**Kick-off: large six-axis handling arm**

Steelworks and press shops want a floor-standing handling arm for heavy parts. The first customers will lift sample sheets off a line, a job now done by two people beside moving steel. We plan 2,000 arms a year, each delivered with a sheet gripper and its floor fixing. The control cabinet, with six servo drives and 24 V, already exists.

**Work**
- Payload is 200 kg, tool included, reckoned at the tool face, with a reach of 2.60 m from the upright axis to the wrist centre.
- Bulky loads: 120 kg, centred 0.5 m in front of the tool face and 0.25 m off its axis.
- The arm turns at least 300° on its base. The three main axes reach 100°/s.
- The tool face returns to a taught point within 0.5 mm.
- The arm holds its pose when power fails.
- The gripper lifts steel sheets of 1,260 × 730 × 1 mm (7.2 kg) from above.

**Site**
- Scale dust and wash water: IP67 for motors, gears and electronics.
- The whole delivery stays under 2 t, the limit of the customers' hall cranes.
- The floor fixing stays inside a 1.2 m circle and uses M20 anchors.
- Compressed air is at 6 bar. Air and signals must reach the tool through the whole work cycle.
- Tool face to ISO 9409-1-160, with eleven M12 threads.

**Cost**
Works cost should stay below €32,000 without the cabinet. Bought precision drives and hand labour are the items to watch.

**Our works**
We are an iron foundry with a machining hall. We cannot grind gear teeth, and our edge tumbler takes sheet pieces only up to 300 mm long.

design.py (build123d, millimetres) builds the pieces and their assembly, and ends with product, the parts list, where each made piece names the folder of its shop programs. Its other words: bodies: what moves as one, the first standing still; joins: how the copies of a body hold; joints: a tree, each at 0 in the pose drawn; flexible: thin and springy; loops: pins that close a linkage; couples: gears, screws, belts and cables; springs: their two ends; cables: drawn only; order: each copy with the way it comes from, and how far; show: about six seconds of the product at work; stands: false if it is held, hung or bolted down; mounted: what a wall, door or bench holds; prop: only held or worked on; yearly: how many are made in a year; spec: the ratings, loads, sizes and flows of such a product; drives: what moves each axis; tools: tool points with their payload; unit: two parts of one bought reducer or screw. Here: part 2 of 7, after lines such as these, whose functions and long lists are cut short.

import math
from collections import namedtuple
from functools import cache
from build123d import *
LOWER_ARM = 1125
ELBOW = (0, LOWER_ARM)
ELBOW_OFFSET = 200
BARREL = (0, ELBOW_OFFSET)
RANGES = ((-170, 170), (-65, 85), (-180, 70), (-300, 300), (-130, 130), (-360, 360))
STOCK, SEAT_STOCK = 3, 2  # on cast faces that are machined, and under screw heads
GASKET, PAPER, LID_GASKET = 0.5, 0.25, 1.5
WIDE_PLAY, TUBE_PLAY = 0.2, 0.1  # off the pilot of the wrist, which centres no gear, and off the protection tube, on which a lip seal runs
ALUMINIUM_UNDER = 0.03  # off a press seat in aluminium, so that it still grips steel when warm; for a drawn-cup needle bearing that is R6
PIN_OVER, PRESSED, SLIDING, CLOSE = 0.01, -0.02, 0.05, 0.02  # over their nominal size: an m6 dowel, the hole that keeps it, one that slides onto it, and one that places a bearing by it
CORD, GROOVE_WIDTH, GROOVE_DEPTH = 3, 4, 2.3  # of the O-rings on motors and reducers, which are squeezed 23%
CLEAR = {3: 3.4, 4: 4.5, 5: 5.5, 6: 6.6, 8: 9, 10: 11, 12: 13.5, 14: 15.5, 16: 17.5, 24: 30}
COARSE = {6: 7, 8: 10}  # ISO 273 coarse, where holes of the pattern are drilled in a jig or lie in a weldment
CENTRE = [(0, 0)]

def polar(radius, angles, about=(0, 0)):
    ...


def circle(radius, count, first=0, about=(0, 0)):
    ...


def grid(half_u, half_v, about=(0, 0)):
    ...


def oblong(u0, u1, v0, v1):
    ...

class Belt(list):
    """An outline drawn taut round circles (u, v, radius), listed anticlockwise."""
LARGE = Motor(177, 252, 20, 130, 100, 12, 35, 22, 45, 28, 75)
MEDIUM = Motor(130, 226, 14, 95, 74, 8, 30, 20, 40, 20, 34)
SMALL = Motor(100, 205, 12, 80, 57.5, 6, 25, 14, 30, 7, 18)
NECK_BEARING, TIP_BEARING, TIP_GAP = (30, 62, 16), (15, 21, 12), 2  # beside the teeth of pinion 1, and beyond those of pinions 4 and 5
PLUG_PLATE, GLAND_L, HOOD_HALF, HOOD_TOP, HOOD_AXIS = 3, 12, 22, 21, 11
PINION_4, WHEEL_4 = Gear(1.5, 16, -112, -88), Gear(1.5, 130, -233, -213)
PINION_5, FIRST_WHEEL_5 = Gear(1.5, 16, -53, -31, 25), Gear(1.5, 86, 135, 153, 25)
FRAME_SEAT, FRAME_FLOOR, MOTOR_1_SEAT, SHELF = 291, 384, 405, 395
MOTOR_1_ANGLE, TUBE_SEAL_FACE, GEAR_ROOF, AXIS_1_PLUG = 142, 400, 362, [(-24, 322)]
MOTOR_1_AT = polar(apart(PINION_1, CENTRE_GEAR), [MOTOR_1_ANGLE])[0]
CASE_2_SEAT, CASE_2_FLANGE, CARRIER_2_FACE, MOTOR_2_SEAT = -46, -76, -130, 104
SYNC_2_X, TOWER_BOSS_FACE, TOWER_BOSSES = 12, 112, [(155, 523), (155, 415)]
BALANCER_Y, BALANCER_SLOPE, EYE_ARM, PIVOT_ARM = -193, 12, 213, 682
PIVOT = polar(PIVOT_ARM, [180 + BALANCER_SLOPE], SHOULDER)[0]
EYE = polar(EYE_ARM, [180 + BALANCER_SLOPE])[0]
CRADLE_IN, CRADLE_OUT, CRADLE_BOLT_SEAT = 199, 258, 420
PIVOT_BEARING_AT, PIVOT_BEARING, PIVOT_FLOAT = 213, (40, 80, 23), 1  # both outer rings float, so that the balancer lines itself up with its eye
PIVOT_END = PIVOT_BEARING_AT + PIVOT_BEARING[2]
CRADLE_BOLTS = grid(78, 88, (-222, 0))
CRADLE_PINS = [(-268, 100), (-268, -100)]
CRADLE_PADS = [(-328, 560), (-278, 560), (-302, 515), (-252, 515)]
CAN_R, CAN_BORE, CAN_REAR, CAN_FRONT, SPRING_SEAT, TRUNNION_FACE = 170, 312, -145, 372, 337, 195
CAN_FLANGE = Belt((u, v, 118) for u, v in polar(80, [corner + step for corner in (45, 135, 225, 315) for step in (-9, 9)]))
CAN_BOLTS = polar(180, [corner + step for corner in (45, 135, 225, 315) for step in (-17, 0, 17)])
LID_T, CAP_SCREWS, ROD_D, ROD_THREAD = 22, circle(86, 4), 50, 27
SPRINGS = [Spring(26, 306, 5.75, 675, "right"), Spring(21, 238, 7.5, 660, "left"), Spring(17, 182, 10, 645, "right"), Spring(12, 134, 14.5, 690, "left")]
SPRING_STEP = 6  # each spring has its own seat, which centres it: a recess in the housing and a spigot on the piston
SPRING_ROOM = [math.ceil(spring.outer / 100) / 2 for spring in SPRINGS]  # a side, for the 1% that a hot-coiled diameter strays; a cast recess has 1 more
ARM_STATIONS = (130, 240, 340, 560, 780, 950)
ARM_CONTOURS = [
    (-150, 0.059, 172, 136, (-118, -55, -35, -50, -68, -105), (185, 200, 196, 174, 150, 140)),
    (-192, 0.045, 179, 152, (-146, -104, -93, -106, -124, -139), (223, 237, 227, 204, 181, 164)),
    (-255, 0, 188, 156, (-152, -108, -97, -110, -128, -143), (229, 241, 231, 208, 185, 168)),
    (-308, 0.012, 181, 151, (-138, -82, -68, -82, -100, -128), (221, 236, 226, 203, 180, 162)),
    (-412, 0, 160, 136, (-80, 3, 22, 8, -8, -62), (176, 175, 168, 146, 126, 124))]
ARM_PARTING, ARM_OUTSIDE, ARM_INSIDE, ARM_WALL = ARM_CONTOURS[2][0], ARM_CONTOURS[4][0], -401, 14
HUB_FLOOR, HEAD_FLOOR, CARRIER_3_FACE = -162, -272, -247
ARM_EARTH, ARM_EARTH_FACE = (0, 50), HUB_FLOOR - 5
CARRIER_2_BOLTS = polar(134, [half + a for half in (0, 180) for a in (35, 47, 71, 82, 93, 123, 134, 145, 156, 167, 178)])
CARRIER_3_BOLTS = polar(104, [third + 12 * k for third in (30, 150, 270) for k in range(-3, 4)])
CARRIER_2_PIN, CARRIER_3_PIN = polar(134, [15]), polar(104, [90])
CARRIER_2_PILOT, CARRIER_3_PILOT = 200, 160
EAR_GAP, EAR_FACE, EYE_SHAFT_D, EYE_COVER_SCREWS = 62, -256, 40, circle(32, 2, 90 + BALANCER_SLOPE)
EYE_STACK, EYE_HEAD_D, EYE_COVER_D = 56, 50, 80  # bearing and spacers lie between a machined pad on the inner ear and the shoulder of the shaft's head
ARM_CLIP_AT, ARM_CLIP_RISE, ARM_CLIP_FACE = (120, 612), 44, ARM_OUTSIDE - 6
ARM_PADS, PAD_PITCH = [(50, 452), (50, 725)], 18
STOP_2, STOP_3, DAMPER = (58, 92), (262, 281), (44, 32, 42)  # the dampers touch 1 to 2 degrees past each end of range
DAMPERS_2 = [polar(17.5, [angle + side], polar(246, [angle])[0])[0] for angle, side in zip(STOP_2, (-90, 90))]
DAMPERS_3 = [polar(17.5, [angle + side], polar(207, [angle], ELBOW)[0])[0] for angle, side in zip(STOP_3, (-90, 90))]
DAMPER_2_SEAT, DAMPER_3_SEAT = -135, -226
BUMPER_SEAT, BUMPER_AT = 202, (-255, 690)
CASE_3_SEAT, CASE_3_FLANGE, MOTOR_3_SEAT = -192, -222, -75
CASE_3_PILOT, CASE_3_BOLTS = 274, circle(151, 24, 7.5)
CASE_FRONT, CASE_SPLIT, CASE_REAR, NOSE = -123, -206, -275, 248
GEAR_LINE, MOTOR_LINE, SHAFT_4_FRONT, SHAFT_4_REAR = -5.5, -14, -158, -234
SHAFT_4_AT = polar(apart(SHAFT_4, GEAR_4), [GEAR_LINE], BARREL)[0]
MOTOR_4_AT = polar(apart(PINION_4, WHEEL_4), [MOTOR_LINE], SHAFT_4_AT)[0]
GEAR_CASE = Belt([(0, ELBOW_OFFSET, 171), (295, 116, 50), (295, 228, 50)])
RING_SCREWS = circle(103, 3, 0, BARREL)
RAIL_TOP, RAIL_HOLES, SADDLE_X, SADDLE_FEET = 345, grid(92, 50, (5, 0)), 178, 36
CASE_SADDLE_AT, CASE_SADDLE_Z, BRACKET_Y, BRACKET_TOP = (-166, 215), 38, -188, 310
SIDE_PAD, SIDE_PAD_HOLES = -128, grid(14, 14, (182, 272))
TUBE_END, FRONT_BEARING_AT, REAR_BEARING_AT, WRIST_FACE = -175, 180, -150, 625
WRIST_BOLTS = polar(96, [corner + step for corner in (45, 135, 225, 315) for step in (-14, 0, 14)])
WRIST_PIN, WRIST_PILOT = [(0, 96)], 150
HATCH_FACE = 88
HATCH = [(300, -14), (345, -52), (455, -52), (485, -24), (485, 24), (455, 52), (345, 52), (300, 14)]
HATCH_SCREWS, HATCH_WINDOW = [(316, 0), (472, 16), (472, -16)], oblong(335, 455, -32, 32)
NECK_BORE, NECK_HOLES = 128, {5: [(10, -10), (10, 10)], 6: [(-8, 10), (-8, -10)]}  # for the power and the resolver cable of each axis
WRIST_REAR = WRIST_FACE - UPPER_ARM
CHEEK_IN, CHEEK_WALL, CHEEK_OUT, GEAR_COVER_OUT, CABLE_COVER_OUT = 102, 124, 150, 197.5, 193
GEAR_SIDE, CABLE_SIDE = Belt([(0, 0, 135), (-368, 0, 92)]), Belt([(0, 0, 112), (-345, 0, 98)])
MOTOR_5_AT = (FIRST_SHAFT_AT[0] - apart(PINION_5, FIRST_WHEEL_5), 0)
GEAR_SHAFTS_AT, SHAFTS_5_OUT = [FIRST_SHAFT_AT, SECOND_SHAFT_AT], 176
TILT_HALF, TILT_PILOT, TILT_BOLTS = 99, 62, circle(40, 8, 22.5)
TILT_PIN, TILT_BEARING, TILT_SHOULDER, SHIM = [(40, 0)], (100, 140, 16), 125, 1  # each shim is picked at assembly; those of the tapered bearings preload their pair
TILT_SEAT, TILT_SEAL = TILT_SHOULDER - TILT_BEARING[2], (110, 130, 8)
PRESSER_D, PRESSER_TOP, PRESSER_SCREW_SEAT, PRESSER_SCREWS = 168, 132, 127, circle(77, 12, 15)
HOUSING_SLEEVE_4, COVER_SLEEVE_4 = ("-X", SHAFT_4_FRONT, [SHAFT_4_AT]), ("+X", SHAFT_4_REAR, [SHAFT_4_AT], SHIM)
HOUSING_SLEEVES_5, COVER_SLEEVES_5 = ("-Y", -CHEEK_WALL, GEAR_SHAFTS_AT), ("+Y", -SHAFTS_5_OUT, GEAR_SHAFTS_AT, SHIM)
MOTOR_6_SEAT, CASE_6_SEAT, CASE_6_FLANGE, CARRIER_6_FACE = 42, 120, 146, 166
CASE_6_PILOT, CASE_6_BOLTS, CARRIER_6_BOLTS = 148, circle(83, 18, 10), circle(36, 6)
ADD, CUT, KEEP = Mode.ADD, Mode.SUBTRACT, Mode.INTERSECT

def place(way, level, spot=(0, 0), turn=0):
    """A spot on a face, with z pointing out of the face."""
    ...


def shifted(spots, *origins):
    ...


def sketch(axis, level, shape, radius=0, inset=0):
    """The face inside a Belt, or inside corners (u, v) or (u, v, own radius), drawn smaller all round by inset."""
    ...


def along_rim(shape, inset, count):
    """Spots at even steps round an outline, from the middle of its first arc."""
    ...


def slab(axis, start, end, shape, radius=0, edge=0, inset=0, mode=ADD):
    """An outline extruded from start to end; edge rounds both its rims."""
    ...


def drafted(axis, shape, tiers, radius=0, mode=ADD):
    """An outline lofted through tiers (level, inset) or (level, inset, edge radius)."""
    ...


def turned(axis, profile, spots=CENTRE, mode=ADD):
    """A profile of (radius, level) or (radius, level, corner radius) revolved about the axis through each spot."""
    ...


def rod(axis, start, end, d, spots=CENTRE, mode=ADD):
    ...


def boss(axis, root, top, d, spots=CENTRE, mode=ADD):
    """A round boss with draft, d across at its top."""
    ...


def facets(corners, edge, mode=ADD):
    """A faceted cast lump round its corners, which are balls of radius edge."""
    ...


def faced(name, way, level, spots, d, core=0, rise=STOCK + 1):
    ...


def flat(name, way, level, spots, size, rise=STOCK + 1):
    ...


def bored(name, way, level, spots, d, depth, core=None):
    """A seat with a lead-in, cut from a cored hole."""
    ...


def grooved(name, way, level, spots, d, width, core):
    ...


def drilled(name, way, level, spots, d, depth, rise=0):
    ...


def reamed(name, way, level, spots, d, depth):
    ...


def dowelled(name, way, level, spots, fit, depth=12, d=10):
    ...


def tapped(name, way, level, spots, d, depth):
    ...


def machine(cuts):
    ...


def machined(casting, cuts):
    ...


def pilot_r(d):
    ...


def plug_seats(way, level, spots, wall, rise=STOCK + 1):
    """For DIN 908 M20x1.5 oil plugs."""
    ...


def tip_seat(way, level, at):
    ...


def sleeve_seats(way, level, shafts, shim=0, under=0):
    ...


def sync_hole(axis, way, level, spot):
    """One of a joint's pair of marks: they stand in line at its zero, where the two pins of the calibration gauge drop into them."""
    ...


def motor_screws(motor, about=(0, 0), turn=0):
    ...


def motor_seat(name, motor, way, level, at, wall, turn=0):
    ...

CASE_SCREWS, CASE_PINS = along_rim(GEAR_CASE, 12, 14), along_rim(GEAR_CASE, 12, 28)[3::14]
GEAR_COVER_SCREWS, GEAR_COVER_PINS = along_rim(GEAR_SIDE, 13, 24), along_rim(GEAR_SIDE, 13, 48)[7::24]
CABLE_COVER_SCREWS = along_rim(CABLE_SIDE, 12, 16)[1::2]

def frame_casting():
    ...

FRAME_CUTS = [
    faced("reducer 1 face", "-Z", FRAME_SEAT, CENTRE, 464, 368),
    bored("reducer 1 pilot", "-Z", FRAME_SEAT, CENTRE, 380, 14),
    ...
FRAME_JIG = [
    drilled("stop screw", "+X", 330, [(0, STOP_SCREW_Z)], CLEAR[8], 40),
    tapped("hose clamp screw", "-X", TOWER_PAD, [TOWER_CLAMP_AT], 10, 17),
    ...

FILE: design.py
def make_frame():
    return machined(frame_casting(), FRAME_CUTS + FRAME_JIG)


# ================================================================ balancer
@cache
def cradle_casting():
    """Drawn in the frame's x and z, about the balancer's middle plane."""
    out = CRADLE_OUT + STOCK
    with BuildPart() as part:
        slab("Y", -out, out, [(-327, SHELF - STOCK), (-118, SHELF - STOCK), (-118, 418, 6), (-175, 455, 60), (-325, 735, 64), (-443, 670, 64), (-327, 452, 40)])
        slab("X", -450, -100, [(-112, SHELF - STOCK - 1), (112, SHELF - STOCK - 1), (out - 2, 478, 70), (out - 2, 760), (CRADLE_IN, 760), (CRADLE_IN, 585, 30), (222, 555, 30), (222, 495, 45), (100, 424, 60),
                               (-100, 424, 60), (-222, 495, 45), (-222, 555, 30), (-CRADLE_IN, 585, 30), (-CRADLE_IN, 760), (2 - out, 760), (2 - out, 478, 70)], mode=KEEP)
        for side in (1, -1):
            boss("Y", side * 230, side * (out + 0.5), 104, [PIVOT])
            boss("Z", PIVOT[1] + 40, PIVOT[1] + 74, 24, [(PIVOT[0] - 34, side * 228)])
        boss("Y", -225, -out - 4, 32, CRADLE_PADS)
        rod("Y", -300, 300, 66, [PIVOT], CUT)
        slab("Z", 380, 720, circle(138, 4, MOTOR_1_ANGLE + 45, (MOTOR_1_AT[0], MOTOR_1_AT[1] - BALANCER_Y)), 20, mode=CUT)  # room for motor 1
    return part.part


CRADLE_CUTS = [
    flat("foot", "-Z", SHELF, [(-222, 0)], (230, 260)),
    drilled("foot screws", "-Z", SHELF, CRADLE_BOLTS, CLEAR[16], 30),
    dowelled("foot pins", "-Z", SHELF, CRADLE_PINS, SLIDING),
    faced("screw seats", "+Z", CRADLE_BOLT_SEAT, CRADLE_BOLTS, 28, rise=30),
    *[cut for way, side in (("+Y", 1), ("-Y", -1)) for cut in (
        faced("bearing face", way, side * CRADLE_OUT, [PIVOT], 108, 60),
        bored("bearing seat", way, side * CRADLE_OUT, [PIVOT], 80, CRADLE_OUT - PIVOT_BEARING_AT + PIVOT_FLOAT, 64),
        grooved("circlip groove", way, side * (PIVOT_END + PIVOT_FLOAT + 2.6), [PIVOT], 83.5, 2.65, 80),
        bored("seal seat", way, side * (PIVOT_BEARING_AT - PIVOT_FLOAT), [PIVOT], 70, 14, 64))],
    faced("bracket pads", "-Y", -CRADLE_OUT - 4, CRADLE_PADS, 38),
    tapped("bracket screws", "-Y", -CRADLE_OUT - 4, CRADLE_PADS, 10, 18)]


def make_cradle():
    return machined(cradle_casting(), CRADLE_CUTS)


@cache
def balancer_housing_casting():
    """About its pivot, with the rod along x."""
    with BuildPart() as part:
        turned("X", [(0, -130), (CAN_R, -130), (CAN_R, 352, 16), (146, 354), (143, 367, 5), (108, 368), (106, CAN_FRONT + STOCK), (0, CAN_FRONT + STOCK)])
        drafted("X", CAN_FLANGE, [(CAN_REAR - STOCK, 0), (-122, 0), (-104, 24)])
        for side in (1, -1):
            turned("Y", [(0, side * 140), (62, side * 140), (48, side * (TRUNNION_FACE + STOCK), 3), (0, side * (TRUNNION_FACE + STOCK))])
        slab("Y", -11, 11, [(52, 160), (72, 202), (118, 202), (138, 160)], 10, 4)  # lifting lug
        rod("Y", -20, 20, 20, [(95, 184)], CUT)
        # the bore and the seat of the springs
        seats = [(spring.outer / 2 + SPRING_ROOM[k] + 1 + rise, SPRING_SEAT + (k - rise) * SPRING_STEP) for k, spring in enumerate(SPRINGS) for rise in (1, 0)]
        turned("X", [(0, -160), (CAN_BORE / 2 - STOCK, -160), (CAN_BORE / 2 - STOCK, -135), (CAN_BORE / 2 + 3, -126), (CAN_BORE / 2 + 3, seats[0][1]), *seats, (52, seats[-1][1]), (50, 324, 3),
                     (37, 324), (37, 390), (0, 390)], mode=CUT)
    return part.part


BALANCER_HOUSING_CUTS = [
    faced("lid face", "-X", CAN_REAR, CENTRE, 404, 300),
    bored("lid pilot", "-X", CAN_REAR, CENTRE, CAN_BORE, 17),
    tapped("lid screws", "-X", CAN_REAR, CAN_BOLTS, 12, 46),
    faced("guide face", "+X", CAN_FRONT, CENTRE, 220, 70),
    bored("guide seat", "+X", CAN_FRONT, CENTRE, 80, 49),
    tapped("guide screws", "+X", CAN_FRONT, CAP_SCREWS, 8, 33),
    *[cut for way, side in (("+Y", 1), ("-Y", -1)) for cut in (
        faced("pivot face", way, side * TRUNNION_FACE, CENTRE, 104),
        bored("pivot seat", way, side * TRUNNION_FACE, CENTRE, 50, 14, 0),
        tapped("pivot screw", way, side * (TRUNNION_FACE - 14), CENTRE, 16, 29))]]


def make_balancer_housing():
    return machined(balancer_housing_casting(), BALANCER_HOUSING_CUTS)


@cache
def balancer_lid_casting():
    with BuildPart() as part:
        drafted("X", CAN_FLANGE, [(CAN_REAR + STOCK, 0), (CAN_REAR - LID_T - 1.5, 1.5, 4)])
        boss("X", CAN_REAR, CAN_REAR + 8, CAN_BORE + 5)
        boss("X", CAN_REAR - LID_T, CAN_REAR - LID_T - 2 - STOCK, 208)
        turned("X", [(0, -180), (44, -180), (42, CAN_REAR + STOCK), (43, -130), (0, -130)], mode=CUT)
        turned("X", [(96, CAN_REAR + 10), (100, CAN_REAR - 10, 4), (144, CAN_REAR - 10, 4), (148, CAN_REAR + 10)], mode=CUT)  # cored out between hub and spigot
    return part.part


BALANCER_LID_JIG = [tapped("cap screws", "-X", CAN_REAR - LID_T - 2 - STOCK, CAP_SCREWS, 8, 39)]
BALANCER_LID_CUTS = [
    faced("joint face and spigot", "+X", CAN_REAR, CENTRE, 404, CAN_BORE - 0.1, 9),
    drilled("lid screws", "+X", CAN_REAR, CAN_BOLTS, CLEAR[12], 24),
    faced("cap face", "-X", CAN_REAR - LID_T - 2, CENTRE, 216, 80),
    faced("screw seats", "-X", CAN_REAR - LID_T, CAN_BOLTS, 22)]


def make_balancer_lid():
    return machined(balancer_lid_casting(), BALANCER_LID_JIG + BALANCER_LID_CUTS)


# ================================================================ lower arm
def arm_contour(y, fall, hub, head, rear, front, wall=0):
    """One contour of the lower arm: round the hub, up the front, round the head and down the back."""
    def at(x, z):
        return Vector(x, y - fall * z, z)

    def heading(angle):
        return at(*polar(1, [angle + 90])[0]) - at(0, 0)

    low, high = [at(*p) for p in polar(hub - wall, (172, 260, 342))], [at(*p) for p in polar(head - wall, (2, 90, 186), ELBOW)]
    up = [at(x - wall, z) for x, z in zip(front, ARM_STATIONS)]
    down = [at(x + wall, z) for x, z in zip(rear, ARM_STATIONS)][::-1]
    return Wire([Edge.make_three_point_arc(*low), Edge.make_spline([low[2], *up, high[0]], [heading(342), heading(2)], parameters=[-60, *ARM_STATIONS, 1130], scale=False),
                 Edge.make_three_point_arc(*high), Edge.make_spline([high[2], *down, low[0]], [heading(186), heading(172)], parameters=[-z for z in (1110, *ARM_STATIONS[::-1], 20)], scale=False)])


def sector(inner, outer, first, last, about=(0, 0)):
    return polar(inner, (last, first), about) + polar(outer, (first, last), about)


ARM_POCKETS = [(34, 272), (120, 250), (20, 875), (92, 890)]
POCKET_HOLES, HUB_HOLE = [(-2, -13), (2, 13)], (14, 196)
ARM_BOSSES = [(12, 388), (160, 388), (2, 540), (148, 540), (-62, 190)]
# The foundry's clamping ledge under the head, and its locating pads: x of root and face, y, z
ARM_LEDGE = [(112, -396, 946), (146, -392, 946), (154, -334, 946), (124, -398, 905), (158, -330, 905), (118, -376, 1015), (148, -334, 1015)]
LOCATING_PADS = [(140, 158, -290, 1135), (155, 172, -268, 982), (-130, -147, -268, 962)]
ARM_WINDOWS = [Belt([(86, 440, 32), (82, 490, 32)]), Belt([(56, 682, 32), (52, 732, 32)])]


@cache
def lower_arm_skin():
    with BuildPart() as part:
        add(Solid.make_loft([arm_contour(*row) for row in ARM_CONTOURS], ruled=True))
        slab("X", -300, 300, [(-304, -250), (-324, -40, 400), (-404, 190, 200), (-414, 260), (-414, 860), (-398, 965, 300), (-304, 1300), (-500, 1300), (-500, -250)], mode=CUT)
        drafted("Y", Belt([(*EYE, 47), (-120, -26, 82)]), [(-139, 3, 4), (ARM_PARTING, 0), (EAR_FACE - STOCK, 0.5)])  # ears of the balancer
        turned("Y", [(0, -170), (172, -170), (169, CARRIER_2_FACE + STOCK), (0, CARRIER_2_FACE + STOCK)])
        turned("Y", [(0, CARRIER_3_FACE + STOCK), (168, CARRIER_3_FACE + STOCK), (175, -230), (242, -228, 8), (266, -185), (0, -185)], [ELBOW], CUT)
        drafted("Y", sector(226, 312, STOP_2[0] - 13, STOP_2[1] + 13), [(-200, -2), (DAMPER_2_SEAT, 1, 3)], 10)
        drafted("Y", sector(228, 272, *STOP_2), [(-140, 0), (-88, 1.5, 3)], 6)  # stop block of axis 2
        drafted("Y", sector(190, 256, STOP_3[0] - 14.5, STOP_3[1] + 14.5, ELBOW), [(-240, 0), (DAMPER_3_SEAT, 1)], 8)
        drafted("Y", sector(182, 232, *STOP_3, ELBOW), [(-230, 0), (-180, 1.5, 3)], 6)  # stop block of axis 3
        for x, z in ARM_BOSSES:
            boss("Y", -190, -135 - ARM_CONTOURS[0][1] * z, 30, [(x, z)])
        for x, z in ARM_PADS:
            drafted("Y", Belt([(x - PAD_PITCH, z, 16), (x + PAD_PITCH, z, 16)]), [(-405, 0), (ARM_OUTSIDE - 3 - STOCK, 1)])
        boss("Y", -405, ARM_CLIP_FACE, 28, [ARM_CLIP_AT])
        for x, z in ARM_POCKETS:
            drafted("Y", Belt([(x - 2, z - 14, 17), (x + 2, z + 14, 17)]), [(-425, 0), (ARM_OUTSIDE + 6, 2)], mode=CUT)
        drafted("X", grid(26, 36, BUMPER_AT), [(185, 0), (BUMPER_SEAT, 2)], 8)
        facets(ARM_LEDGE, 3)
        for root, face, *spot in LOCATING_PADS:
            drafted("X", grid(12, 20, spot), [(root, -1), (face, 0)], 5)
    return part.part


@cache
def lower_arm_room():
    # The cored way of the harness from hub to head
    with BuildPart() as part:
        add(Solid.make_loft([arm_contour(*row, ARM_WALL) for row in ARM_CONTOURS], ruled=True))
        slab("X", -300, 300, [(-172, 75), (-208, 790, 60), (-245, 870, 40), (-250, 945), (-280, 975), (-280, 1070), (-354, 1070), (-385, 962, 60), (ARM_INSIDE, 860, 60), (ARM_INSIDE, 262, 60), (-391, 192, 60), (-345, 75)], mode=KEEP)
        turned("Y", [(0, HUB_FLOOR - STOCK), (155, HUB_FLOOR - STOCK, 4), (160, -470), (0, -470)])
        boss("Y", HUB_FLOOR, ARM_EARTH_FACE - SEAT_STOCK, 22, [ARM_EARTH], CUT)
        turned("Y", [(0, HEAD_FLOOR - STOCK), (127, HEAD_FLOOR - STOCK, 4), (133, -470), (0, -470)], [ELBOW])
        turned("Y", [(0, -150), (73, -150), (70, -262, 20), (0, -262)], [EYE], CUT)
        for window in ARM_WINDOWS:
            drafted("Y", window, [(-230, -1), (-130, 2)])
        boss("Y", -425, -370, 22, [HUB_HOLE])
        for pocket in ARM_POCKETS:  # pads behind the pockets' tapped holes
            drafted("Y", Belt((*spot, 12) for spot in shifted(POCKET_HOLES, pocket)), [(ARM_INSIDE - 2, -1), (ARM_INSIDE + 8, 0)], mode=CUT)
    return part.part


@cache
def eye_slot():
    # Room for the rod eye over the whole range of axis 2
    with BuildPart() as part:
        slab("Y", BALANCER_Y - EAR_GAP / 2, BALANCER_Y + EAR_GAP / 2, Belt([(*EYE, 56), (-240, 90, 36), (-290, -60, 40), (-150, -170, 42)]))
        rod("Y", -100, -300, 332, mode=CUT)
        slab("Y", BALANCER_Y - EAR_GAP / 2, BALANCER_Y + EAR_GAP / 2, Belt([(*EYE, 55), (*polar(64, [299], EYE)[0], 41)]))
        boss("Y", BALANCER_Y + EAR_GAP / 2 + 1, BALANCER_Y + EYE_STACK / 2 - SEAT_STOCK, 46, [EYE], CUT)
    return part.part


@cache
def lower_arm_casting():
    with BuildPart() as part:
        add(lower_arm_skin())
        add(lower_arm_room(), mode=CUT)
        add(eye_slot(), mode=CUT)
    return part.part


LOWER_ARM_CUTS = [
    faced("hub face", "+Y", CARRIER_2_FACE, CENTRE, 346),
    bored("hub pilot", "+Y", CARRIER_2_FACE, CENTRE, CARRIER_2_PILOT, 6, 0),
    faced("head face", "+Y", CARRIER_3_FACE, [ELBOW], 330),
    bored("head pilot", "+Y", CARRIER_3_FACE, [ELBOW], CARRIER_3_PILOT, 6, 0),
    faced("hub screw seats", "-Y", HUB_FLOOR, CARRIER_2_BOLTS, 27, rise=6),
    faced("earth pad", "-Y", ARM_EARTH_FACE, [ARM_EARTH], 27, rise=6),
    faced("head screw seats", "-Y", HEAD_FLOOR, [ELBOW], 232, 184),
    drilled("hub screws", "+Y", CARRIER_2_FACE, CARRIER_2_BOLTS, CLEAR[16], 36),
    drilled("head screws", "+Y", CARRIER_3_FACE, shifted(CARRIER_3_BOLTS, ELBOW), CLEAR[12], 29),
    dowelled("hub pin", "+Y", CARRIER_2_FACE, CARRIER_2_PIN, PRESSED),
    dowelled("head pin", "+Y", CARRIER_3_FACE, shifted(CARRIER_3_PIN, ELBOW), PRESSED),
    tapped("axis 2 damper screws", "+Y", DAMPER_2_SEAT, DAMPERS_2, 8, 14),
    tapped("axis 3 damper screws", "+Y", DAMPER_3_SEAT, DAMPERS_3, 8, 14),
    faced("ear face", "-Y", EAR_FACE, [EYE], EYE_COVER_D + 1, rise=80),
    bored("outer ear", "-Y", EAR_FACE, [EYE], EYE_HEAD_D, 34, 0),
    drilled("pad of the inner ear", "-Y", BALANCER_Y + EYE_STACK / 2 - STOCK, [EYE], EYE_HEAD_D - 2, STOCK),
    reamed("inner ear", "-Y", BALANCER_Y + EYE_STACK / 2, [EYE], EYE_SHAFT_D - 5, 26.5),
    tapped("eye cover screws", "-Y", EAR_FACE, shifted(EYE_COVER_SCREWS, EYE), 6, 12),
    drilled("harness clip screw", "-Y", ARM_CLIP_FACE, [ARM_CLIP_AT], CLEAR[8], 18),
    flat("clamp pads", "-Y", ARM_OUTSIDE - 3, ARM_PADS, (76, 44)),
    tapped("clamp screws", "-Y", ARM_OUTSIDE - 3, shifted(circle(PAD_PITCH, 2), *ARM_PADS), 8, 21)]
LOWER_ARM_JIG = [tapped("bumper screw", "+X", BUMPER_SEAT, [BUMPER_AT], 8, 15), tapped("earth screw", "-Y", ARM_EARTH_FACE, [ARM_EARTH], 6, 12),
                 tapped("equipment holes", "-Y", ARM_OUTSIDE + 6, shifted(POCKET_HOLES, *ARM_POCKETS), 8, 17),
                 sync_hole(2, "+Z", 266, (SYNC_2_X, -100)), sync_hole(3, "-X", -156, (-262, LOWER_ARM))]


def make_lower_arm():
    return machined(lower_arm_casting(), LOWER_ARM_CUTS + LOWER_ARM_JIG)


# ================================================================ arm housing
SADDLE = [(-125, -158, 70), (125, -158, 70), (-125, -92, 258), (140, -92, 258), (195, -80, 140), (195, -20, 104), (140, -88, -30), (-125, -20, 104), (-125, -88, 0)]
ELBOW_PLUGS, CASE_PLUGS = polar(112, [270]), [(262, 222), (20, 84)]
ELBOW_PADS = [polar(139, (270 + side * 26, 270 + side * 53)) for side in (1, -1)]  # each side of the drain plug, with a tapped hole at both ends
CASE_COVER_HOLES = [(40, 312), (68, 303), (-80, 272), (99, 146), (-6, 91)]


@cache
def arm_housing_casting():
    with BuildPart() as part:
        facets(SADDLE, 13)
        turned("X", [(0, -140), (125, -140), (124, 226, 8), (116, NOSE + STOCK), (0, NOSE + STOCK)], [BARREL])
        turned("Y", [(0, CASE_3_SEAT - STOCK), (164, CASE_3_SEAT - STOCK), (165, -125, 25), (140, MOTOR_3_SEAT + STOCK, 10), (0, MOTOR_3_SEAT + STOCK)])
        for pad in ELBOW_PADS:
            drafted("Y", Belt((*spot, 14) for spot in pad), [(-112, -1), (MOTOR_3_SEAT + STOCK + 1, 0, 2)])
        drafted("Y", grid(95, 95), [(200, -15), (36, -13), (MOTOR_3_SEAT + STOCK, 0)], 12, CUT)  # room for motor 3
        drafted("X", GEAR_CASE, [(CASE_SPLIT - STOCK, 0), (-160, 1.5, 20), (CASE_FRONT - 2, 20, 6)])
        drafted("X", grid(68, 68, MOTOR_4_AT), [(-160, -2), (CASE_FRONT + STOCK, 0)], 30)
        for side in (1, -1):
            drafted("Z", oblong(-140, 122, side * 50 - 16, side * 50 + 16), [(295, 0), (RAIL_TOP + STOCK, 3)], 12)
        drafted("Z", grid(48, 15, (SADDLE_X, 0)), [(315, 0), (RAIL_TOP + STOCK, 2)], 10)
        drafted("Y", grid(27, 32, (182, 268)), [(-70, -2), (SIDE_PAD - STOCK, 0)], 6)
        for lug in ([(20, 150), (100, 208), (118, 196), (125, 100)], [(128, 64), (156, 77), (224, 38), (228, 12), (140, 4)]):  # stops of axis 3
            slab("Y", -215, -163, lug, 8, 4)
        facets([(150, -166, -50), (218, -166, 14), (218, -166, 34), (135, -166, 80), (150, -105, 10)], 5)
        facets([(40, -166, 160), (100, -166, 200), (112, -166, 192), (118, -166, 110), (100, -105, 200)], 5)
        drafted("Z", grid(14, 50, CASE_SADDLE_AT), [(75, -1), (CASE_SADDLE_Z, 0)], 8)
        slab("X", -172, -148, [(172, 285), (188, 350), (222, 350), (244, 270)], 10, 4)  # lifting lug
        rod("X", -175, -145, 14, [(205, 331)], CUT)
        turned("Y", [(0, -230), (167, -230), (166, CASE_3_SEAT - STOCK), (134, CASE_3_SEAT - STOCK), (134, -162), (152, -154, 4), (151, -126, 12), (128, -96, 8), (62, -96), (62, -60), (0, -60)], mode=CUT)
        boss("Y", -90, -106, 26, motor_screws(LARGE))  # they close the motor's screw holes against the oil
        with BuildPart(mode=CUT):  # the room round the arm tube
            facets([(x * 0.82, y, z) for x, y, z in SADDLE], 0)
            turned("X", [(0, -220), (87, -220), (87, -121), (82, -121), (82, -105), (112, -98, 8), (112, 162, 8), (96, 168), (96, FRONT_BEARING_AT + STOCK), (102, FRONT_BEARING_AT + STOCK), (102, 260), (0, 260)], [BARREL])
            turned("Y", [(0, -200), (163, -200), (163, -122), (136, -82), (0, -82)], mode=CUT)
            slab("Y", -90, 150, grid(119, 119), 30, mode=CUT)
        with BuildPart(mode=CUT):  # the gear room
            drafted("X", GEAR_CASE, [(-215, 22), (-158, 24), (-139, 34)])
            boss("X", -130, REAR_BEARING_AT - STOCK, 206, [BARREL], CUT)
            boss("X", -130, -161, 70, [SHAFT_4_AT], CUT)
            boss("X", -130, -146, 168, [MOTOR_4_AT], CUT)
        rod("X", -150, -110, MEDIUM.pilot - 2 * STOCK, [MOTOR_4_AT], CUT)
    return part.part

ARM_HOUSING_CUTS = [
    faced("reducer 3 face", "-Y", CASE_3_SEAT, CENTRE, 331, 262),
    bored("reducer 3 pilot", "-Y", CASE_3_SEAT, CENTRE, CASE_3_PILOT, 34),
    tapped("reducer 3 screws", "-Y", CASE_3_SEAT, CASE_3_BOLTS, 12, 24),
    flat("side pad", "-Y", SIDE_PAD, [(182, 268)], (64, 74)),
    tapped("side pad holes", "-Y", SIDE_PAD, SIDE_PAD_HOLES, 8, 15),
    flat("motor 3 face", "+Y", MOTOR_3_SEAT, CENTRE, (182, 182)),
    *motor_seat("motor 3", LARGE, "+Y", MOTOR_3_SEAT, (0, 0), 22)[1:],
    *plug_seats("+Y", MOTOR_3_SEAT, ELBOW_PLUGS, 23),
    tapped("equipment holes", "+Y", MOTOR_3_SEAT + STOCK + 1, sum(ELBOW_PADS, []), 8, 12),
    flat("cover face", "-X", CASE_SPLIT, [(87, ELBOW_OFFSET)], (530, 356)),
    faced("rear bearing face", "-X", REAR_BEARING_AT, [BARREL], 212, 170),
    bored("rear bearing seat", "-X", REAR_BEARING_AT, [BARREL], 180, 32, 160),
    faced("gear shaft face", "-X", SHAFT_4_FRONT, [SHAFT_4_AT], 74),
    sleeve_seats(*HOUSING_SLEEVE_4),
    faced("gear shaft relief", "-X", -141, [SHAFT_4_AT], 40, rise=2),
    tapped("cover screws", "-X", CASE_SPLIT, CASE_SCREWS, 8, 17),
    dowelled("cover pins", "-X", CASE_SPLIT, CASE_PINS, PRESSED),
    faced("nose", "+X", NOSE, [BARREL], 272, 166),
    bored("front bearing seat", "+X", NOSE, [BARREL], 210, NOSE - FRONT_BEARING_AT, 188),
    *motor_seat("motor 4", MEDIUM, "+X", CASE_FRONT, MOTOR_4_AT, 24),
    flat("rails", "+Z", RAIL_TOP, [(60, 0)], (350, 150)),
    tapped("rail holes", "+Z", RAIL_TOP, RAIL_HOLES, 10, 20),
    tapped("top clamp screws", "+Z", RAIL_TOP, circle(SADDLE_FEET, 2, 0, (SADDLE_X, 0)), 6, 12)]
ARM_HOUSING_JIG = [
    drilled("tooling holes, in line with cover screws", "-X", CASE_SPLIT - STOCK, [CASE_SCREWS[k] for k in (5, 6, 8, 9)], 6.8, 88),  # they go right through
    sync_hole(3, "-X", -165, (-178, 0)), sync_hole(4, "+Y", 122, (236, ELBOW_OFFSET)),
    tapped("lower clamp screws", "-Z", CASE_SADDLE_Z, circle(SADDLE_FEET, 2, 90, CASE_SADDLE_AT), 6, 12)]


def make_arm_housing():
    return machined(arm_housing_casting(), ARM_HOUSING_CUTS + ARM_HOUSING_JIG)


CASE_COVER_FACE, CASE_SCREW_SEAT, TIP_4_FACE = CASE_SPLIT - PAPER, -231, CASE_FRONT + PINION_4.start - TIP_GAP


@cache
def gear_case_cover_casting():
    with BuildPart() as part:
        drafted("X", GEAR_CASE, [(CASE_COVER_FACE + 2, 0), (-252, 2, 14), (CASE_REAR, 38, 8)])
        boss("X", -262, CASE_REAR - 4, 186, [BARREL])
        boss("X", -262, CASE_REAR - 4, 26, RING_SCREWS)
        with BuildPart(mode=CUT):
            drafted("X", GEAR_CASE, [(-200, 25), (-248, 27, 6), (-265, 48, 6)])
            boss("X", -270, -232, 70, [SHAFT_4_AT], CUT)
            boss("X", -270, TIP_4_FACE + 2, 36, [MOTOR_4_AT], CUT)
            boss("X", -270, -257, 24, RING_SCREWS, CUT)
            boss("X", -270, -261, 34, CASE_PLUGS, CUT)
        boss("X", -230, -247, 40, [SHAFT_4_AT], CUT)
        for screw, outside in zip(CASE_SCREWS, along_rim(GEAR_CASE, -6, len(CASE_SCREWS))):
            drafted("X", Belt([(*screw, 8.5), (*outside, 12)]), [(-285, -2), (CASE_SCREW_SEAT - 1.5, 0)], mode=CUT)
    return part.part


GEAR_CASE_COVER_CUTS = [
    flat("joint face", "+X", CASE_COVER_FACE, [(87, ELBOW_OFFSET)], (530, 356)),
    faced("gear shaft face", "+X", SHAFT_4_REAR, [SHAFT_4_AT], 74),
    sleeve_seats(*COVER_SLEEVE_4, under=ALUMINIUM_UNDER),
    *tip_seat("+X", TIP_4_FACE, MOTOR_4_AT),
    dowelled("pins", "+X", CASE_COVER_FACE, CASE_PINS, CLOSE, 10),
    drilled("rim screws", "+X", CASE_COVER_FACE, CASE_SCREWS, COARSE[8], 28),
    faced("ring face", "-X", CASE_REAR - 2, [BARREL], 240),
    bored("seal seat", "-X", CASE_REAR - 2, [BARREL], 115, 9, 0),
    bored("passage", "-X", CASE_REAR + 7, [BARREL], 100, 5, 0),
    tapped("ring screws", "-X", CASE_REAR - 2, RING_SCREWS, 6, 11),
    drilled("locating holes", "-X", CASE_REAR, CASE_COVER_HOLES, 4, 4, 2),
    faced("screw seats", "-X", CASE_SCREW_SEAT, CASE_SCREWS, 16, rise=3),
    *plug_seats("-X", CASE_REAR + 1, CASE_PLUGS, 13, 6)]


def make_gear_case_cover():
    return machined(gear_case_cover_casting(), GEAR_CASE_COVER_CUTS)


@cache
def arm_tube_casting():
    with BuildPart() as part:
        turned("X", [(0, TUBE_END - STOCK), (68, TUBE_END - STOCK), (68, 150), (78, 170), (78, 215), (92.5, 215), (92.5, 262), (89.5, 268), (89.5, 497, 10), (84, 518, 10), (84, WRIST_FACE - 24, 2),
                     (107, WRIST_FACE - 23), (107, WRIST_FACE + STOCK), (0, WRIST_FACE + STOCK)])
        for side in (1, -1):
            drafted("Y", HATCH, [(side * 50, -9), (side * (HATCH_FACE + STOCK), -3)], 16)
            drafted("Y", Belt([(548, 0, 15), (566, 0, 15)]), [(side * 76, -2), (side * 89, 0, 2)])
        # the core follows the front bearing's seat and shoulder, to keep the wall even
        turned("X", [(0, -200), (42, -200), (42, -140), (55, -115), (55, 146, 10), (62, 168, 10), (62, 222, 10), (78, 242, 10), (78, 490, 20), (71, 525), (71, 660), (0, 660)], mode=CUT)
        slab("Y", -100, 100, HATCH_WINDOW, 26, mode=CUT)
        for side in (1, -1):  # the rim of each window is cored out from inside
            drafted("Y", HATCH_WINDOW, [(side * 58, -27), (side * 82, -1)], 10, CUT)
    return part.part


TUBE_TURNING = [(64, TUBE_END), (65.03, TUBE_END + 1), (65.03, -112), (74, -103), (74, 164), (75.03, 166), (75.03, 218), (89, 218), (90, 220), (90, 270)]
GEAR_4_PIN, *GEAR_4_BOLTS = circle(55.5, 16)
ARM_TUBE_CUTS = [
    faced("wrist face", "+X", WRIST_FACE, CENTRE, 220, 136),
    bored("wrist pilot", "+X", WRIST_FACE, CENTRE, WRIST_PILOT, 6, 136),
    drilled("wrist screws", "+X", WRIST_FACE, WRIST_BOLTS, CLEAR[12], 26),
    dowelled("wrist pin", "+X", WRIST_FACE, WRIST_PIN, PRESSED),
    faced("gear face", "-X", TUBE_END, CENTRE, 140, 80),
    faced("O-ring seat", "-X", TUBE_END + GROOVE_DEPTH, CENTRE, 94, 80, GROOVE_DEPTH),
    tapped("gear screws", "-X", TUBE_END, GEAR_4_BOLTS, 8, 20),
    dowelled("gear pin", "-X", TUBE_END, [GEAR_4_PIN], PRESSED),
    sync_hole(4, "+Y", 90, (256, 0)),
    *[cut for way, side in (("+Y", 1), ("-Y", -1)) for cut in (
        flat("hatch face", way, side * HATCH_FACE, [(392, 0)], (206, 124)),
        tapped("hatch screws", way, side * HATCH_FACE, HATCH_SCREWS, 5, 16),
        tapped("equipment hole", way, side * 89, [(557, 0)], 8, 9))]]
TUBE_FLANGE_BACK = [(86.5, WRIST_FACE - 30), (86.5, WRIST_FACE - 22), (110, WRIST_FACE - 22)]


def make_arm_tube():
    with BuildPart() as part:
        add(arm_tube_casting())
        turned("X", [*TUBE_TURNING, (100, 270), (100, -200), (64, -200)], mode=CUT)
        turned("X", [*TUBE_FLANGE_BACK, (110, WRIST_FACE - 30)], mode=CUT)
        machine(ARM_TUBE_CUTS)
    return part.part


# ================================================================ wrist
# Sections of the wrist's neck: x, half width, half height, corner radius.
WRIST_NECK = [(-492, 103, 103, 99), (-450, 114, 105, 92), (-395, 128, 108, 76), (-320, 138, 112, 62), (-240, 140, 117, 52), (-150, 138, 113, 38)]
WRIST_ROOM = [(-450, 95, 94, 66), (-395, 103, 97, 52), (-320, 103, 101, 28), (-241, 103, 106, 20), (-218, 103, 78, 20)]  # cored to an even wall


@cache
def wrist_housing_casting():
    with BuildPart() as part:
        loft([sketch("X", x, grid(wide, high), r) for x, wide, high, r in WRIST_NECK])
        turned("X", [(0, WRIST_REAR - 5), (78, WRIST_REAR - 5), (78, WRIST_REAR - STOCK), (107, WRIST_REAR - STOCK), (108, -484, 3), (0, -484)])
        drafted("Y", GEAR_SIDE, [(-CHEEK_OUT - STOCK, 0), (-CHEEK_IN, 2, 8)])
        drafted("Y", CABLE_SIDE, [(CHEEK_OUT + STOCK, 0), (CHEEK_IN, 2, 8)])
        slab("Z", -150, 150, oblong(-204, 250, -CHEEK_IN, CHEEK_IN), 62, mode=CUT)  # the fork
        with Locations([Rot(0, end, 0) * place("+X", 225) for end in RANGES[4]]):
            Cylinder(105, 130, mode=CUT)  # room for the tool flange at both ends of axis 5
        drafted("Y", GEAR_SIDE, [(-160, 24), (-CHEEK_WALL - 2, 26)], mode=CUT)
        drafted("Y", CABLE_SIDE, [(160, 20), (CHEEK_WALL, 22, 4)], mode=CUT)
        drafted("Y", oblong(-204, -98, -50, 50), [(CHEEK_WALL + 1, 0), (CHEEK_IN + 11, 1, 4)], 14, CUT)  # the cheek is cored out behind its bearing
        with BuildPart(mode=CUT):  # the room of motor 5 and the harness
            loft([sketch("X", x, grid(wide, high), r) for x, wide, high, r in WRIST_ROOM], ruled=True)
            drafted("Y", [(-416, -30), (-384, -73), (-215, -73), (-215, 73), (-384, 73), (-416, 30)], [(133, 0), (-CHEEK_IN - 2, 1)], 12)
            turned("X", [(0, -530), (NECK_BORE / 2, -530), (NECK_BORE / 2, -490), (84, -470), (84, -440), (0, -440)])
        boss("Y", -110, STOCK - CHEEK_IN, 109, [MOTOR_5_AT])
        boss("Y", -110, STOCK - CHEEK_IN, 21, motor_screws(MEDIUM, MOTOR_5_AT))
        rod("Y", CHEEK_WALL - 1, CHEEK_WALL + SEAT_STOCK, PRESSER_D + 2)
        rod("Y", -160, 160, TILT_SEAL[1] - 2 * STOCK - 2, mode=CUT)
    return part.part


WRIST_HOUSING_CUTS = [
    faced("flange face and pilot", "-X", WRIST_REAR, CENTRE, 222, WRIST_PILOT - WIDE_PLAY, 6),
    tapped("flange screws", "-X", WRIST_REAR, WRIST_BOLTS, 12, 22),
    dowelled("flange pin", "-X", WRIST_REAR, WRIST_PIN, SLIDING, 10),
    flat("gear cover face", "-Y", -CHEEK_OUT, [(-162, 0)], (610, 284)),
    faced("floor under the gear", "-Y", -CHEEK_WALL, CENTRE, 212, 116, 3),
    faced("gear shaft faces", "-Y", -CHEEK_WALL, GEAR_SHAFTS_AT, 80, rise=3),
    sleeve_seats(*HOUSING_SLEEVES_5),
    faced("gear shaft reliefs", "-Y", -CHEEK_WALL + 16, GEAR_SHAFTS_AT, 40, rise=1),
    bored("pinion passage", "-Y", -CHEEK_WALL - 2, [MOTOR_5_AT], 44, 28, 0),
    tapped("gear cover screws", "-Y", -CHEEK_OUT, GEAR_COVER_SCREWS, 8, 17),
    dowelled("gear cover pins", "-Y", -CHEEK_OUT, GEAR_COVER_PINS, PRESSED),
    flat("cable cover face", "+Y", CHEEK_OUT, [(-165, 0)], (570, 238)),
    faced("presser flange face", "+Y", CHEEK_WALL, CENTRE, PRESSER_D + 6, 116, 3),
    tapped("cable cover screws", "+Y", CHEEK_OUT, CABLE_COVER_SCREWS, 6, 13),
    faced("motor 5 face", "+Y", -CHEEK_IN, [MOTOR_5_AT], 112),
    faced("motor 5 pads", "+Y", -CHEEK_IN, motor_screws(MEDIUM, MOTOR_5_AT), 24),
    bored("motor 5 pilot", "+Y", -CHEEK_IN, [MOTOR_5_AT], MEDIUM.pilot, 6, 0),
    tapped("motor 5 screws", "+Y", -CHEEK_IN, motor_screws(MEDIUM, MOTOR_5_AT), 8, 13),
    sync_hole(5, "+Z", 111, (0, 113)),
    *[cut for way, side in (("+Y", 1), ("-Y", -1)) for cut in (
        bored("bearing seat", way, side * CHEEK_WALL, CENTRE, TILT_BEARING[1] + 0.02, CHEEK_WALL - TILT_SEAT, 116),
        bored("seal seat", way, side * TILT_SEAT, CENTRE, TILT_SEAL[1], TILT_SEAL[2], 116),
        tapped("presser screws", way, side * CHEEK_WALL, PRESSER_SCREWS, 5, 11))]]
WRIST_HOUSING_JIG = [drilled("tooling holes, in line with cover screws", "-Y", -CHEEK_OUT - STOCK, [GEAR_COVER_SCREWS[k] for k in (-3, 0, 3)], 6.8, 53)]


def make_wrist_housing():
    return machined(wrist_housing_casting(), WRIST_HOUSING_JIG + WRIST_HOUSING_CUTS)


GEAR_COVER_FACE, GEAR_SCREW_SEAT, WRIST_PLUG_SEAT, WRIST_PLUGS = -CHEEK_OUT - PAPER, -165, -194, [(-168, 52), (-140, -56)]
COVER_PAD_HOLES, DISC_HOLES = circle(37, 2, 90, (-85, 0)), shifted(circle(20, 2), *GEAR_SHAFTS_AT)
GEAR_COVER_RIM, GEAR_COVER_BOSS = 13, 25  # the rim is cored out between the bosses of its screws and pins
TIP_5_FACE = PINION_5.start - TIP_GAP - CHEEK_IN


@cache
def wrist_gear_cover_casting():
    with BuildPart() as part:
        drafted("Y", GEAR_SIDE, [(GEAR_COVER_FACE + 2, 0), (-174, 1, 8), (-GEAR_COVER_OUT, 40, 12)])
        boss("Y", -205, 3 - GEAR_COVER_OUT, 138, mode=CUT)
        boss("Y", -205, 0.8 - GEAR_COVER_OUT, 66, GEAR_SHAFTS_AT, CUT)
        with BuildPart(mode=CUT):
            drafted("Y", GEAR_SIDE, [(-145, GEAR_COVER_RIM), (-170, GEAR_COVER_RIM + 1.5), (-188, 48)])
            lands = [sorted(GEAR_COVER_SCREWS, key=lambda screw: math.dist(screw, pin))[:2] for pin in GEAR_COVER_PINS]
            boss("Y", -190, -144, GEAR_COVER_BOSS, [screw for screw in GEAR_COVER_SCREWS if screw not in sum(lands, [])], CUT)
            for land in lands:  # each pin shares one boss with the two screws beside it
                drafted("Y", Belt((*screw, GEAR_COVER_BOSS / 2) for screw in land), [(-190, -2), (-144, 0)], mode=CUT)
            boss("Y", -190, SEAT_STOCK - SHAFTS_5_OUT, 68, GEAR_SHAFTS_AT, CUT)
            boss("Y", -190, TIP_5_FACE + 2, 36, [MOTOR_5_AT], CUT)
            boss("Y", -190, WRIST_PLUG_SEAT + 13, 34, WRIST_PLUGS, CUT)
            boss("Y", -190, -179, 18, COVER_PAD_HOLES, CUT)
        boss("Y", -200, GEAR_SCREW_SEAT - 1.5, 17, GEAR_COVER_SCREWS, CUT)
    return part.part


WRIST_GEAR_COVER_CUTS = [
    flat("joint face", "+Y", GEAR_COVER_FACE, [(-162, 0)], (610, 284)),
    faced("gear shaft faces", "+Y", -SHAFTS_5_OUT, GEAR_SHAFTS_AT, 72),
    sleeve_seats(*COVER_SLEEVES_5, under=ALUMINIUM_UNDER),
    *tip_seat("+Y", TIP_5_FACE, MOTOR_5_AT),
    dowelled("pins", "+Y", GEAR_COVER_FACE, GEAR_COVER_PINS, CLOSE, 10),
    drilled("rim screws", "+Y", GEAR_COVER_FACE, GEAR_COVER_SCREWS, CLEAR[8], 18),
    faced("screw seats", "-Y", GEAR_SCREW_SEAT, GEAR_COVER_SCREWS, 16, rise=3),
    tapped("equipment holes", "-Y", -GEAR_COVER_OUT, COVER_PAD_HOLES, 8, 9),
    faced("dimples in the two discs", "-Y", 1.8 - GEAR_COVER_OUT, DISC_HOLES, 6, rise=2),
    *plug_seats("-Y", WRIST_PLUG_SEAT, WRIST_PLUGS, 13)]


def make_wrist_gear_cover():
    return machined(wrist_gear_cover_casting(), WRIST_GEAR_COVER_CUTS)


CABLE_COVER_FACE, CABLE_SCREW_SEAT = CHEEK_OUT + GASKET, 164
PANEL_FLOOR, PANEL_END, PANEL_HOLES = 182, -45, circle(32, 2, 90, (-72, 0))


@cache
def wrist_cable_cover_casting():
    with BuildPart() as part:
        drafted("Y", CABLE_SIDE, [(CABLE_COVER_FACE - 2, 0), (172, 1, 8), (CABLE_COVER_OUT, 28, 8)])
        slab("Z", -130, 130, [(-10, CABLE_COVER_OUT + 1), (125, 181), (125, 200)], mode=CUT)
        with BuildPart(mode=CUT):  # the sunk panel, which runs out in a ramp at the front
            drafted("Y", CABLE_SIDE, [(196, 36), (PANEL_FLOOR, 41, 3)])
            slab("Z", -130, 130, [(PANEL_END, PANEL_FLOOR - 1), (PANEL_END + 18, 190), (30, 191), (130, 200), (130, PANEL_FLOOR - 1)], mode=CUT)
        with BuildPart(mode=CUT):
            drafted("Y", CABLE_SIDE, [(145, 22), (PANEL_FLOOR - 7, 25, 3)])
            boss("Y", PANEL_FLOOR, PANEL_FLOOR - 15, 16, PANEL_HOLES, CUT)
        boss("Y", 200, CABLE_SCREW_SEAT + 1.5, 13, CABLE_COVER_SCREWS, CUT)
    return part.part


WRIST_CABLE_COVER_JIG = [drilled("rim screws", "-Y", CABLE_COVER_FACE - 2, CABLE_COVER_SCREWS, CLEAR[6], 19)]
WRIST_CABLE_COVER_CUTS = [
    flat("joint face", "-Y", CABLE_COVER_FACE, [(-165, 0)], (570, 238)),
    faced("screw seats", "+Y", CABLE_SCREW_SEAT, CABLE_COVER_SCREWS, 12, rise=3),
    drilled("locating holes", "+Y", PANEL_FLOOR, circle(38, 2, 90, (PANEL_END - 8, 0)), 5, 3),
    tapped("equipment holes", "+Y", PANEL_FLOOR, PANEL_HOLES, 8, 8)]


def make_wrist_cable_cover():
    return machined(wrist_cable_cover_casting(), WRIST_CABLE_COVER_JIG + WRIST_CABLE_COVER_CUTS)


@cache
def tilt_housing_casting():
    with BuildPart() as part:
        turned("X", [(0, MOTOR_6_SEAT - STOCK), (80, MOTOR_6_SEAT - STOCK, 8), (82, 90, 4), (92, 96, 3), (92, CASE_6_SEAT + STOCK), (0, CASE_6_SEAT + STOCK)])
        for side in (1, -1):
            drafted("Y", Belt([(0, 0, 58), (62, 0, 40)]), [(side * 70, 0, 3), (side * 94, 2, 6)])
            boss("Y", side * 85, side * (TILT_HALF + STOCK), TILT_SEAL[0])
        turned("X", [(0, 30), (37, 30), (37, 58), (68, 58, 6), (71, 130), (0, 130)], mode=CUT)
        rod("Y", 62, 110, 52, mode=CUT)
    return part.part


MOTOR_6_CUTS = motor_seat("motor 6", SMALL, "-X", MOTOR_6_SEAT, (0, 0), 17)
TILT_HOUSING_CUTS = [
    faced("reducer 6 face", "+X", CASE_6_SEAT, CENTRE, 190, 130),
    bored("reducer 6 pilot", "+X", CASE_6_SEAT, CENTRE, CASE_6_PILOT, 21, 134),
    tapped("reducer 6 screws", "+X", CASE_6_SEAT, CASE_6_BOLTS, 8, 16),
    *plug_seats("+Z", 79, [(74, 0)], 12),
    sync_hole(5, "+Z", 58, (0, 80)), sync_hole(6, "+Y", 92, (110, 0)),
    *[cut for way, side in (("+Y", 1), ("-Y", -1)) for cut in (
        faced("trunnion face", way, side * TILT_HALF, CENTRE, TILT_SEAL[0] + 6),
        bored("trunnion pilot", way, side * TILT_HALF, CENTRE, TILT_PILOT, 6, 0),
        tapped("trunnion screws", way, side * TILT_HALF, TILT_BOLTS, 10, 17))],
    dowelled("gear pin", "-Y", -TILT_HALF, TILT_PIN, PRESSED)]


def make_tilt_housing():
    return machined(tilt_housing_casting(), MOTOR_6_CUTS + TILT_HOUSING_CUTS)


# ================================================================ servo motors: flange on z = 0, shaft toward -z, glands toward -x
def octagon(side, corner):
    h, c = side / 2, side / 2 - corner
    return [(h, -c), (h, c), (c, h), (-c, h), (-h, c), (-h, -c), (-c, -h), (c, -h)]


def motor_levels(m):
    """Ends of the rotor stack, the rear shield's face and the start of the connection box outside."""
    return m.flange + 26, m.length - 118, m.length - 100, m.length - 56


def motor_section(m):
    return octagon(m.side, round(m.side - (m.bolt_r - m.bolt) * math.sqrt(2)))


def gland_spots(m):
    return [(side * m.side * 0.1, m.length - 32) for side in (1, -1)]


def plug_place(m):
    return place("-X", -m.side / 2, (0, gland_spots(m)[0][1]))


PLUG_SCREWS, PLUG_INSERT = circle(16, 2, 90), [(-15, -9), (15, -9), (15, 4), (10, 9), (-15, 9)]  # one corner of the insert is cut off as its key
PLUG_THREADS = {m: [tapped("plug screws", "-X", -m.side / 2, shifted(PLUG_SCREWS, (0, gland_spots(m)[0][1])), 4, 6)] for m in (LARGE, MEDIUM, SMALL)}


def gland_place(m, which):
    """On the plug. The glands of motor 6 lie along the motor and look toward axis 5, since the fork leaves no room for a bend beside it."""
    u = gland_spots(m)[which][0]
    return place("+Y", HOOD_HALF, (u, HOOD_AXIS)) if m is SMALL else place("+Z", PLUG_PLATE, (u, 0))


@cache
def make_gland(across):
    with BuildPart() as part:
        slab("Z", 0, GLAND_L - 4, circle(across / math.sqrt(3), 6, 30))
        boss("Z", GLAND_L - 4, GLAND_L, across - 2)
    return part.part


@cache
def make_motor_plug(m):
    """The harness ends in this oval plate or angled hood with two glands; its keyed insert mates with the power and resolver contacts in the motor."""
    half = motor_section(m)[1][1] - 22
    with BuildPart() as part:
        if m is SMALL:
            slab("Z", 0, HOOD_TOP, grid(HOOD_HALF, HOOD_HALF), 3)
            rod("Z", PLUG_PLATE, HOOD_TOP, 8, PLUG_SCREWS, CUT)
        else:
            slab("Z", 0, PLUG_PLATE, Belt([(-half, 0, 21), (half, 0, 21)]))
        rod("Z", 0, PLUG_PLATE, CLEAR[4], PLUG_SCREWS, CUT)
        slab("Z", -5, 0, PLUG_INSERT, 2, inset=0.1)
        add([gland_place(m, which) * make_gland(across) for which, across in enumerate((18, 14))])
    return part.part


def face_groove(bore, face, floor):
    turned("Z", oblong(bore / 2 - 0.2, bore / 2 - 0.2 + GROOVE_WIDTH, face, floor), mode=CUT)


@cache
def make_motor_stator(m):
    first, last, shield, box = motor_levels(m)
    r, seat, h = m.side / 2 - 9, m.shaft / 2 + 10, m.side / 2
    with BuildPart() as part:
        slab("Z", 0, m.flange, octagon(m.side, m.side * 0.1), 3)
        slab("Z", m.flange, box, motor_section(m), 3, inset=1.5)
        slab("Z", box, m.length - 7, motor_section(m), 4)
        turned("Z", [(0, 0), (pilot_r(m.pilot), 0), (pilot_r(m.pilot), -3), (m.pilot / 2 - 1, -4), (0, -4)])
        face_groove(m.pilot + CORD, 0, GROOVE_DEPTH)
        if m is LARGE:
            with PolarLocations(h - 1.5, 4):
                with Locations([(0, side * (14 + 6 * k), (box + m.flange) / 2) for side in (1, -1) for k in range(4)]):
                    Box(6, 3, box - m.flange - 24, mode=CUT)  # cooling grooves
            rod("Y", -h, 2 - h, 11, [(0, m.flange / 2)], CUT)  # the plug of the leak test hole
        rod("Z", -1, m.flange, CLEAR[m.bolt], motor_screws(m), CUT)
        slab("X", -h, 5 - h, [(u, gland_spots(m)[0][1] - v) for u, v in PLUG_INSERT], 2, mode=CUT)
        machine(PLUG_THREADS[m])
        turned("Z", [(0, -5), (m.shaft / 2 + 0.3, -5), (m.shaft / 2 + 0.3, 6), (seat, 6), (seat, 20), (r - 2, 20), (r - 2, first), (r - 8, first), (r - 8, first - 14, 4), (r * 0.64, first - 14, 4),
                     (r * 0.6, first), (r * 0.6, last), (r * 0.64, last + 14, 4), (r - 8, last + 14, 4), (r - 8, last), (r - 2, last), (r - 2, shield), (seat, shield), (seat, shield + 12),
                     (r - 2, shield + 12), (r - 2, box + 8), (26, box + 8), (26, box + 16), (r, box + 16), (r, m.length), (0, m.length)], mode=CUT)
    return part.part
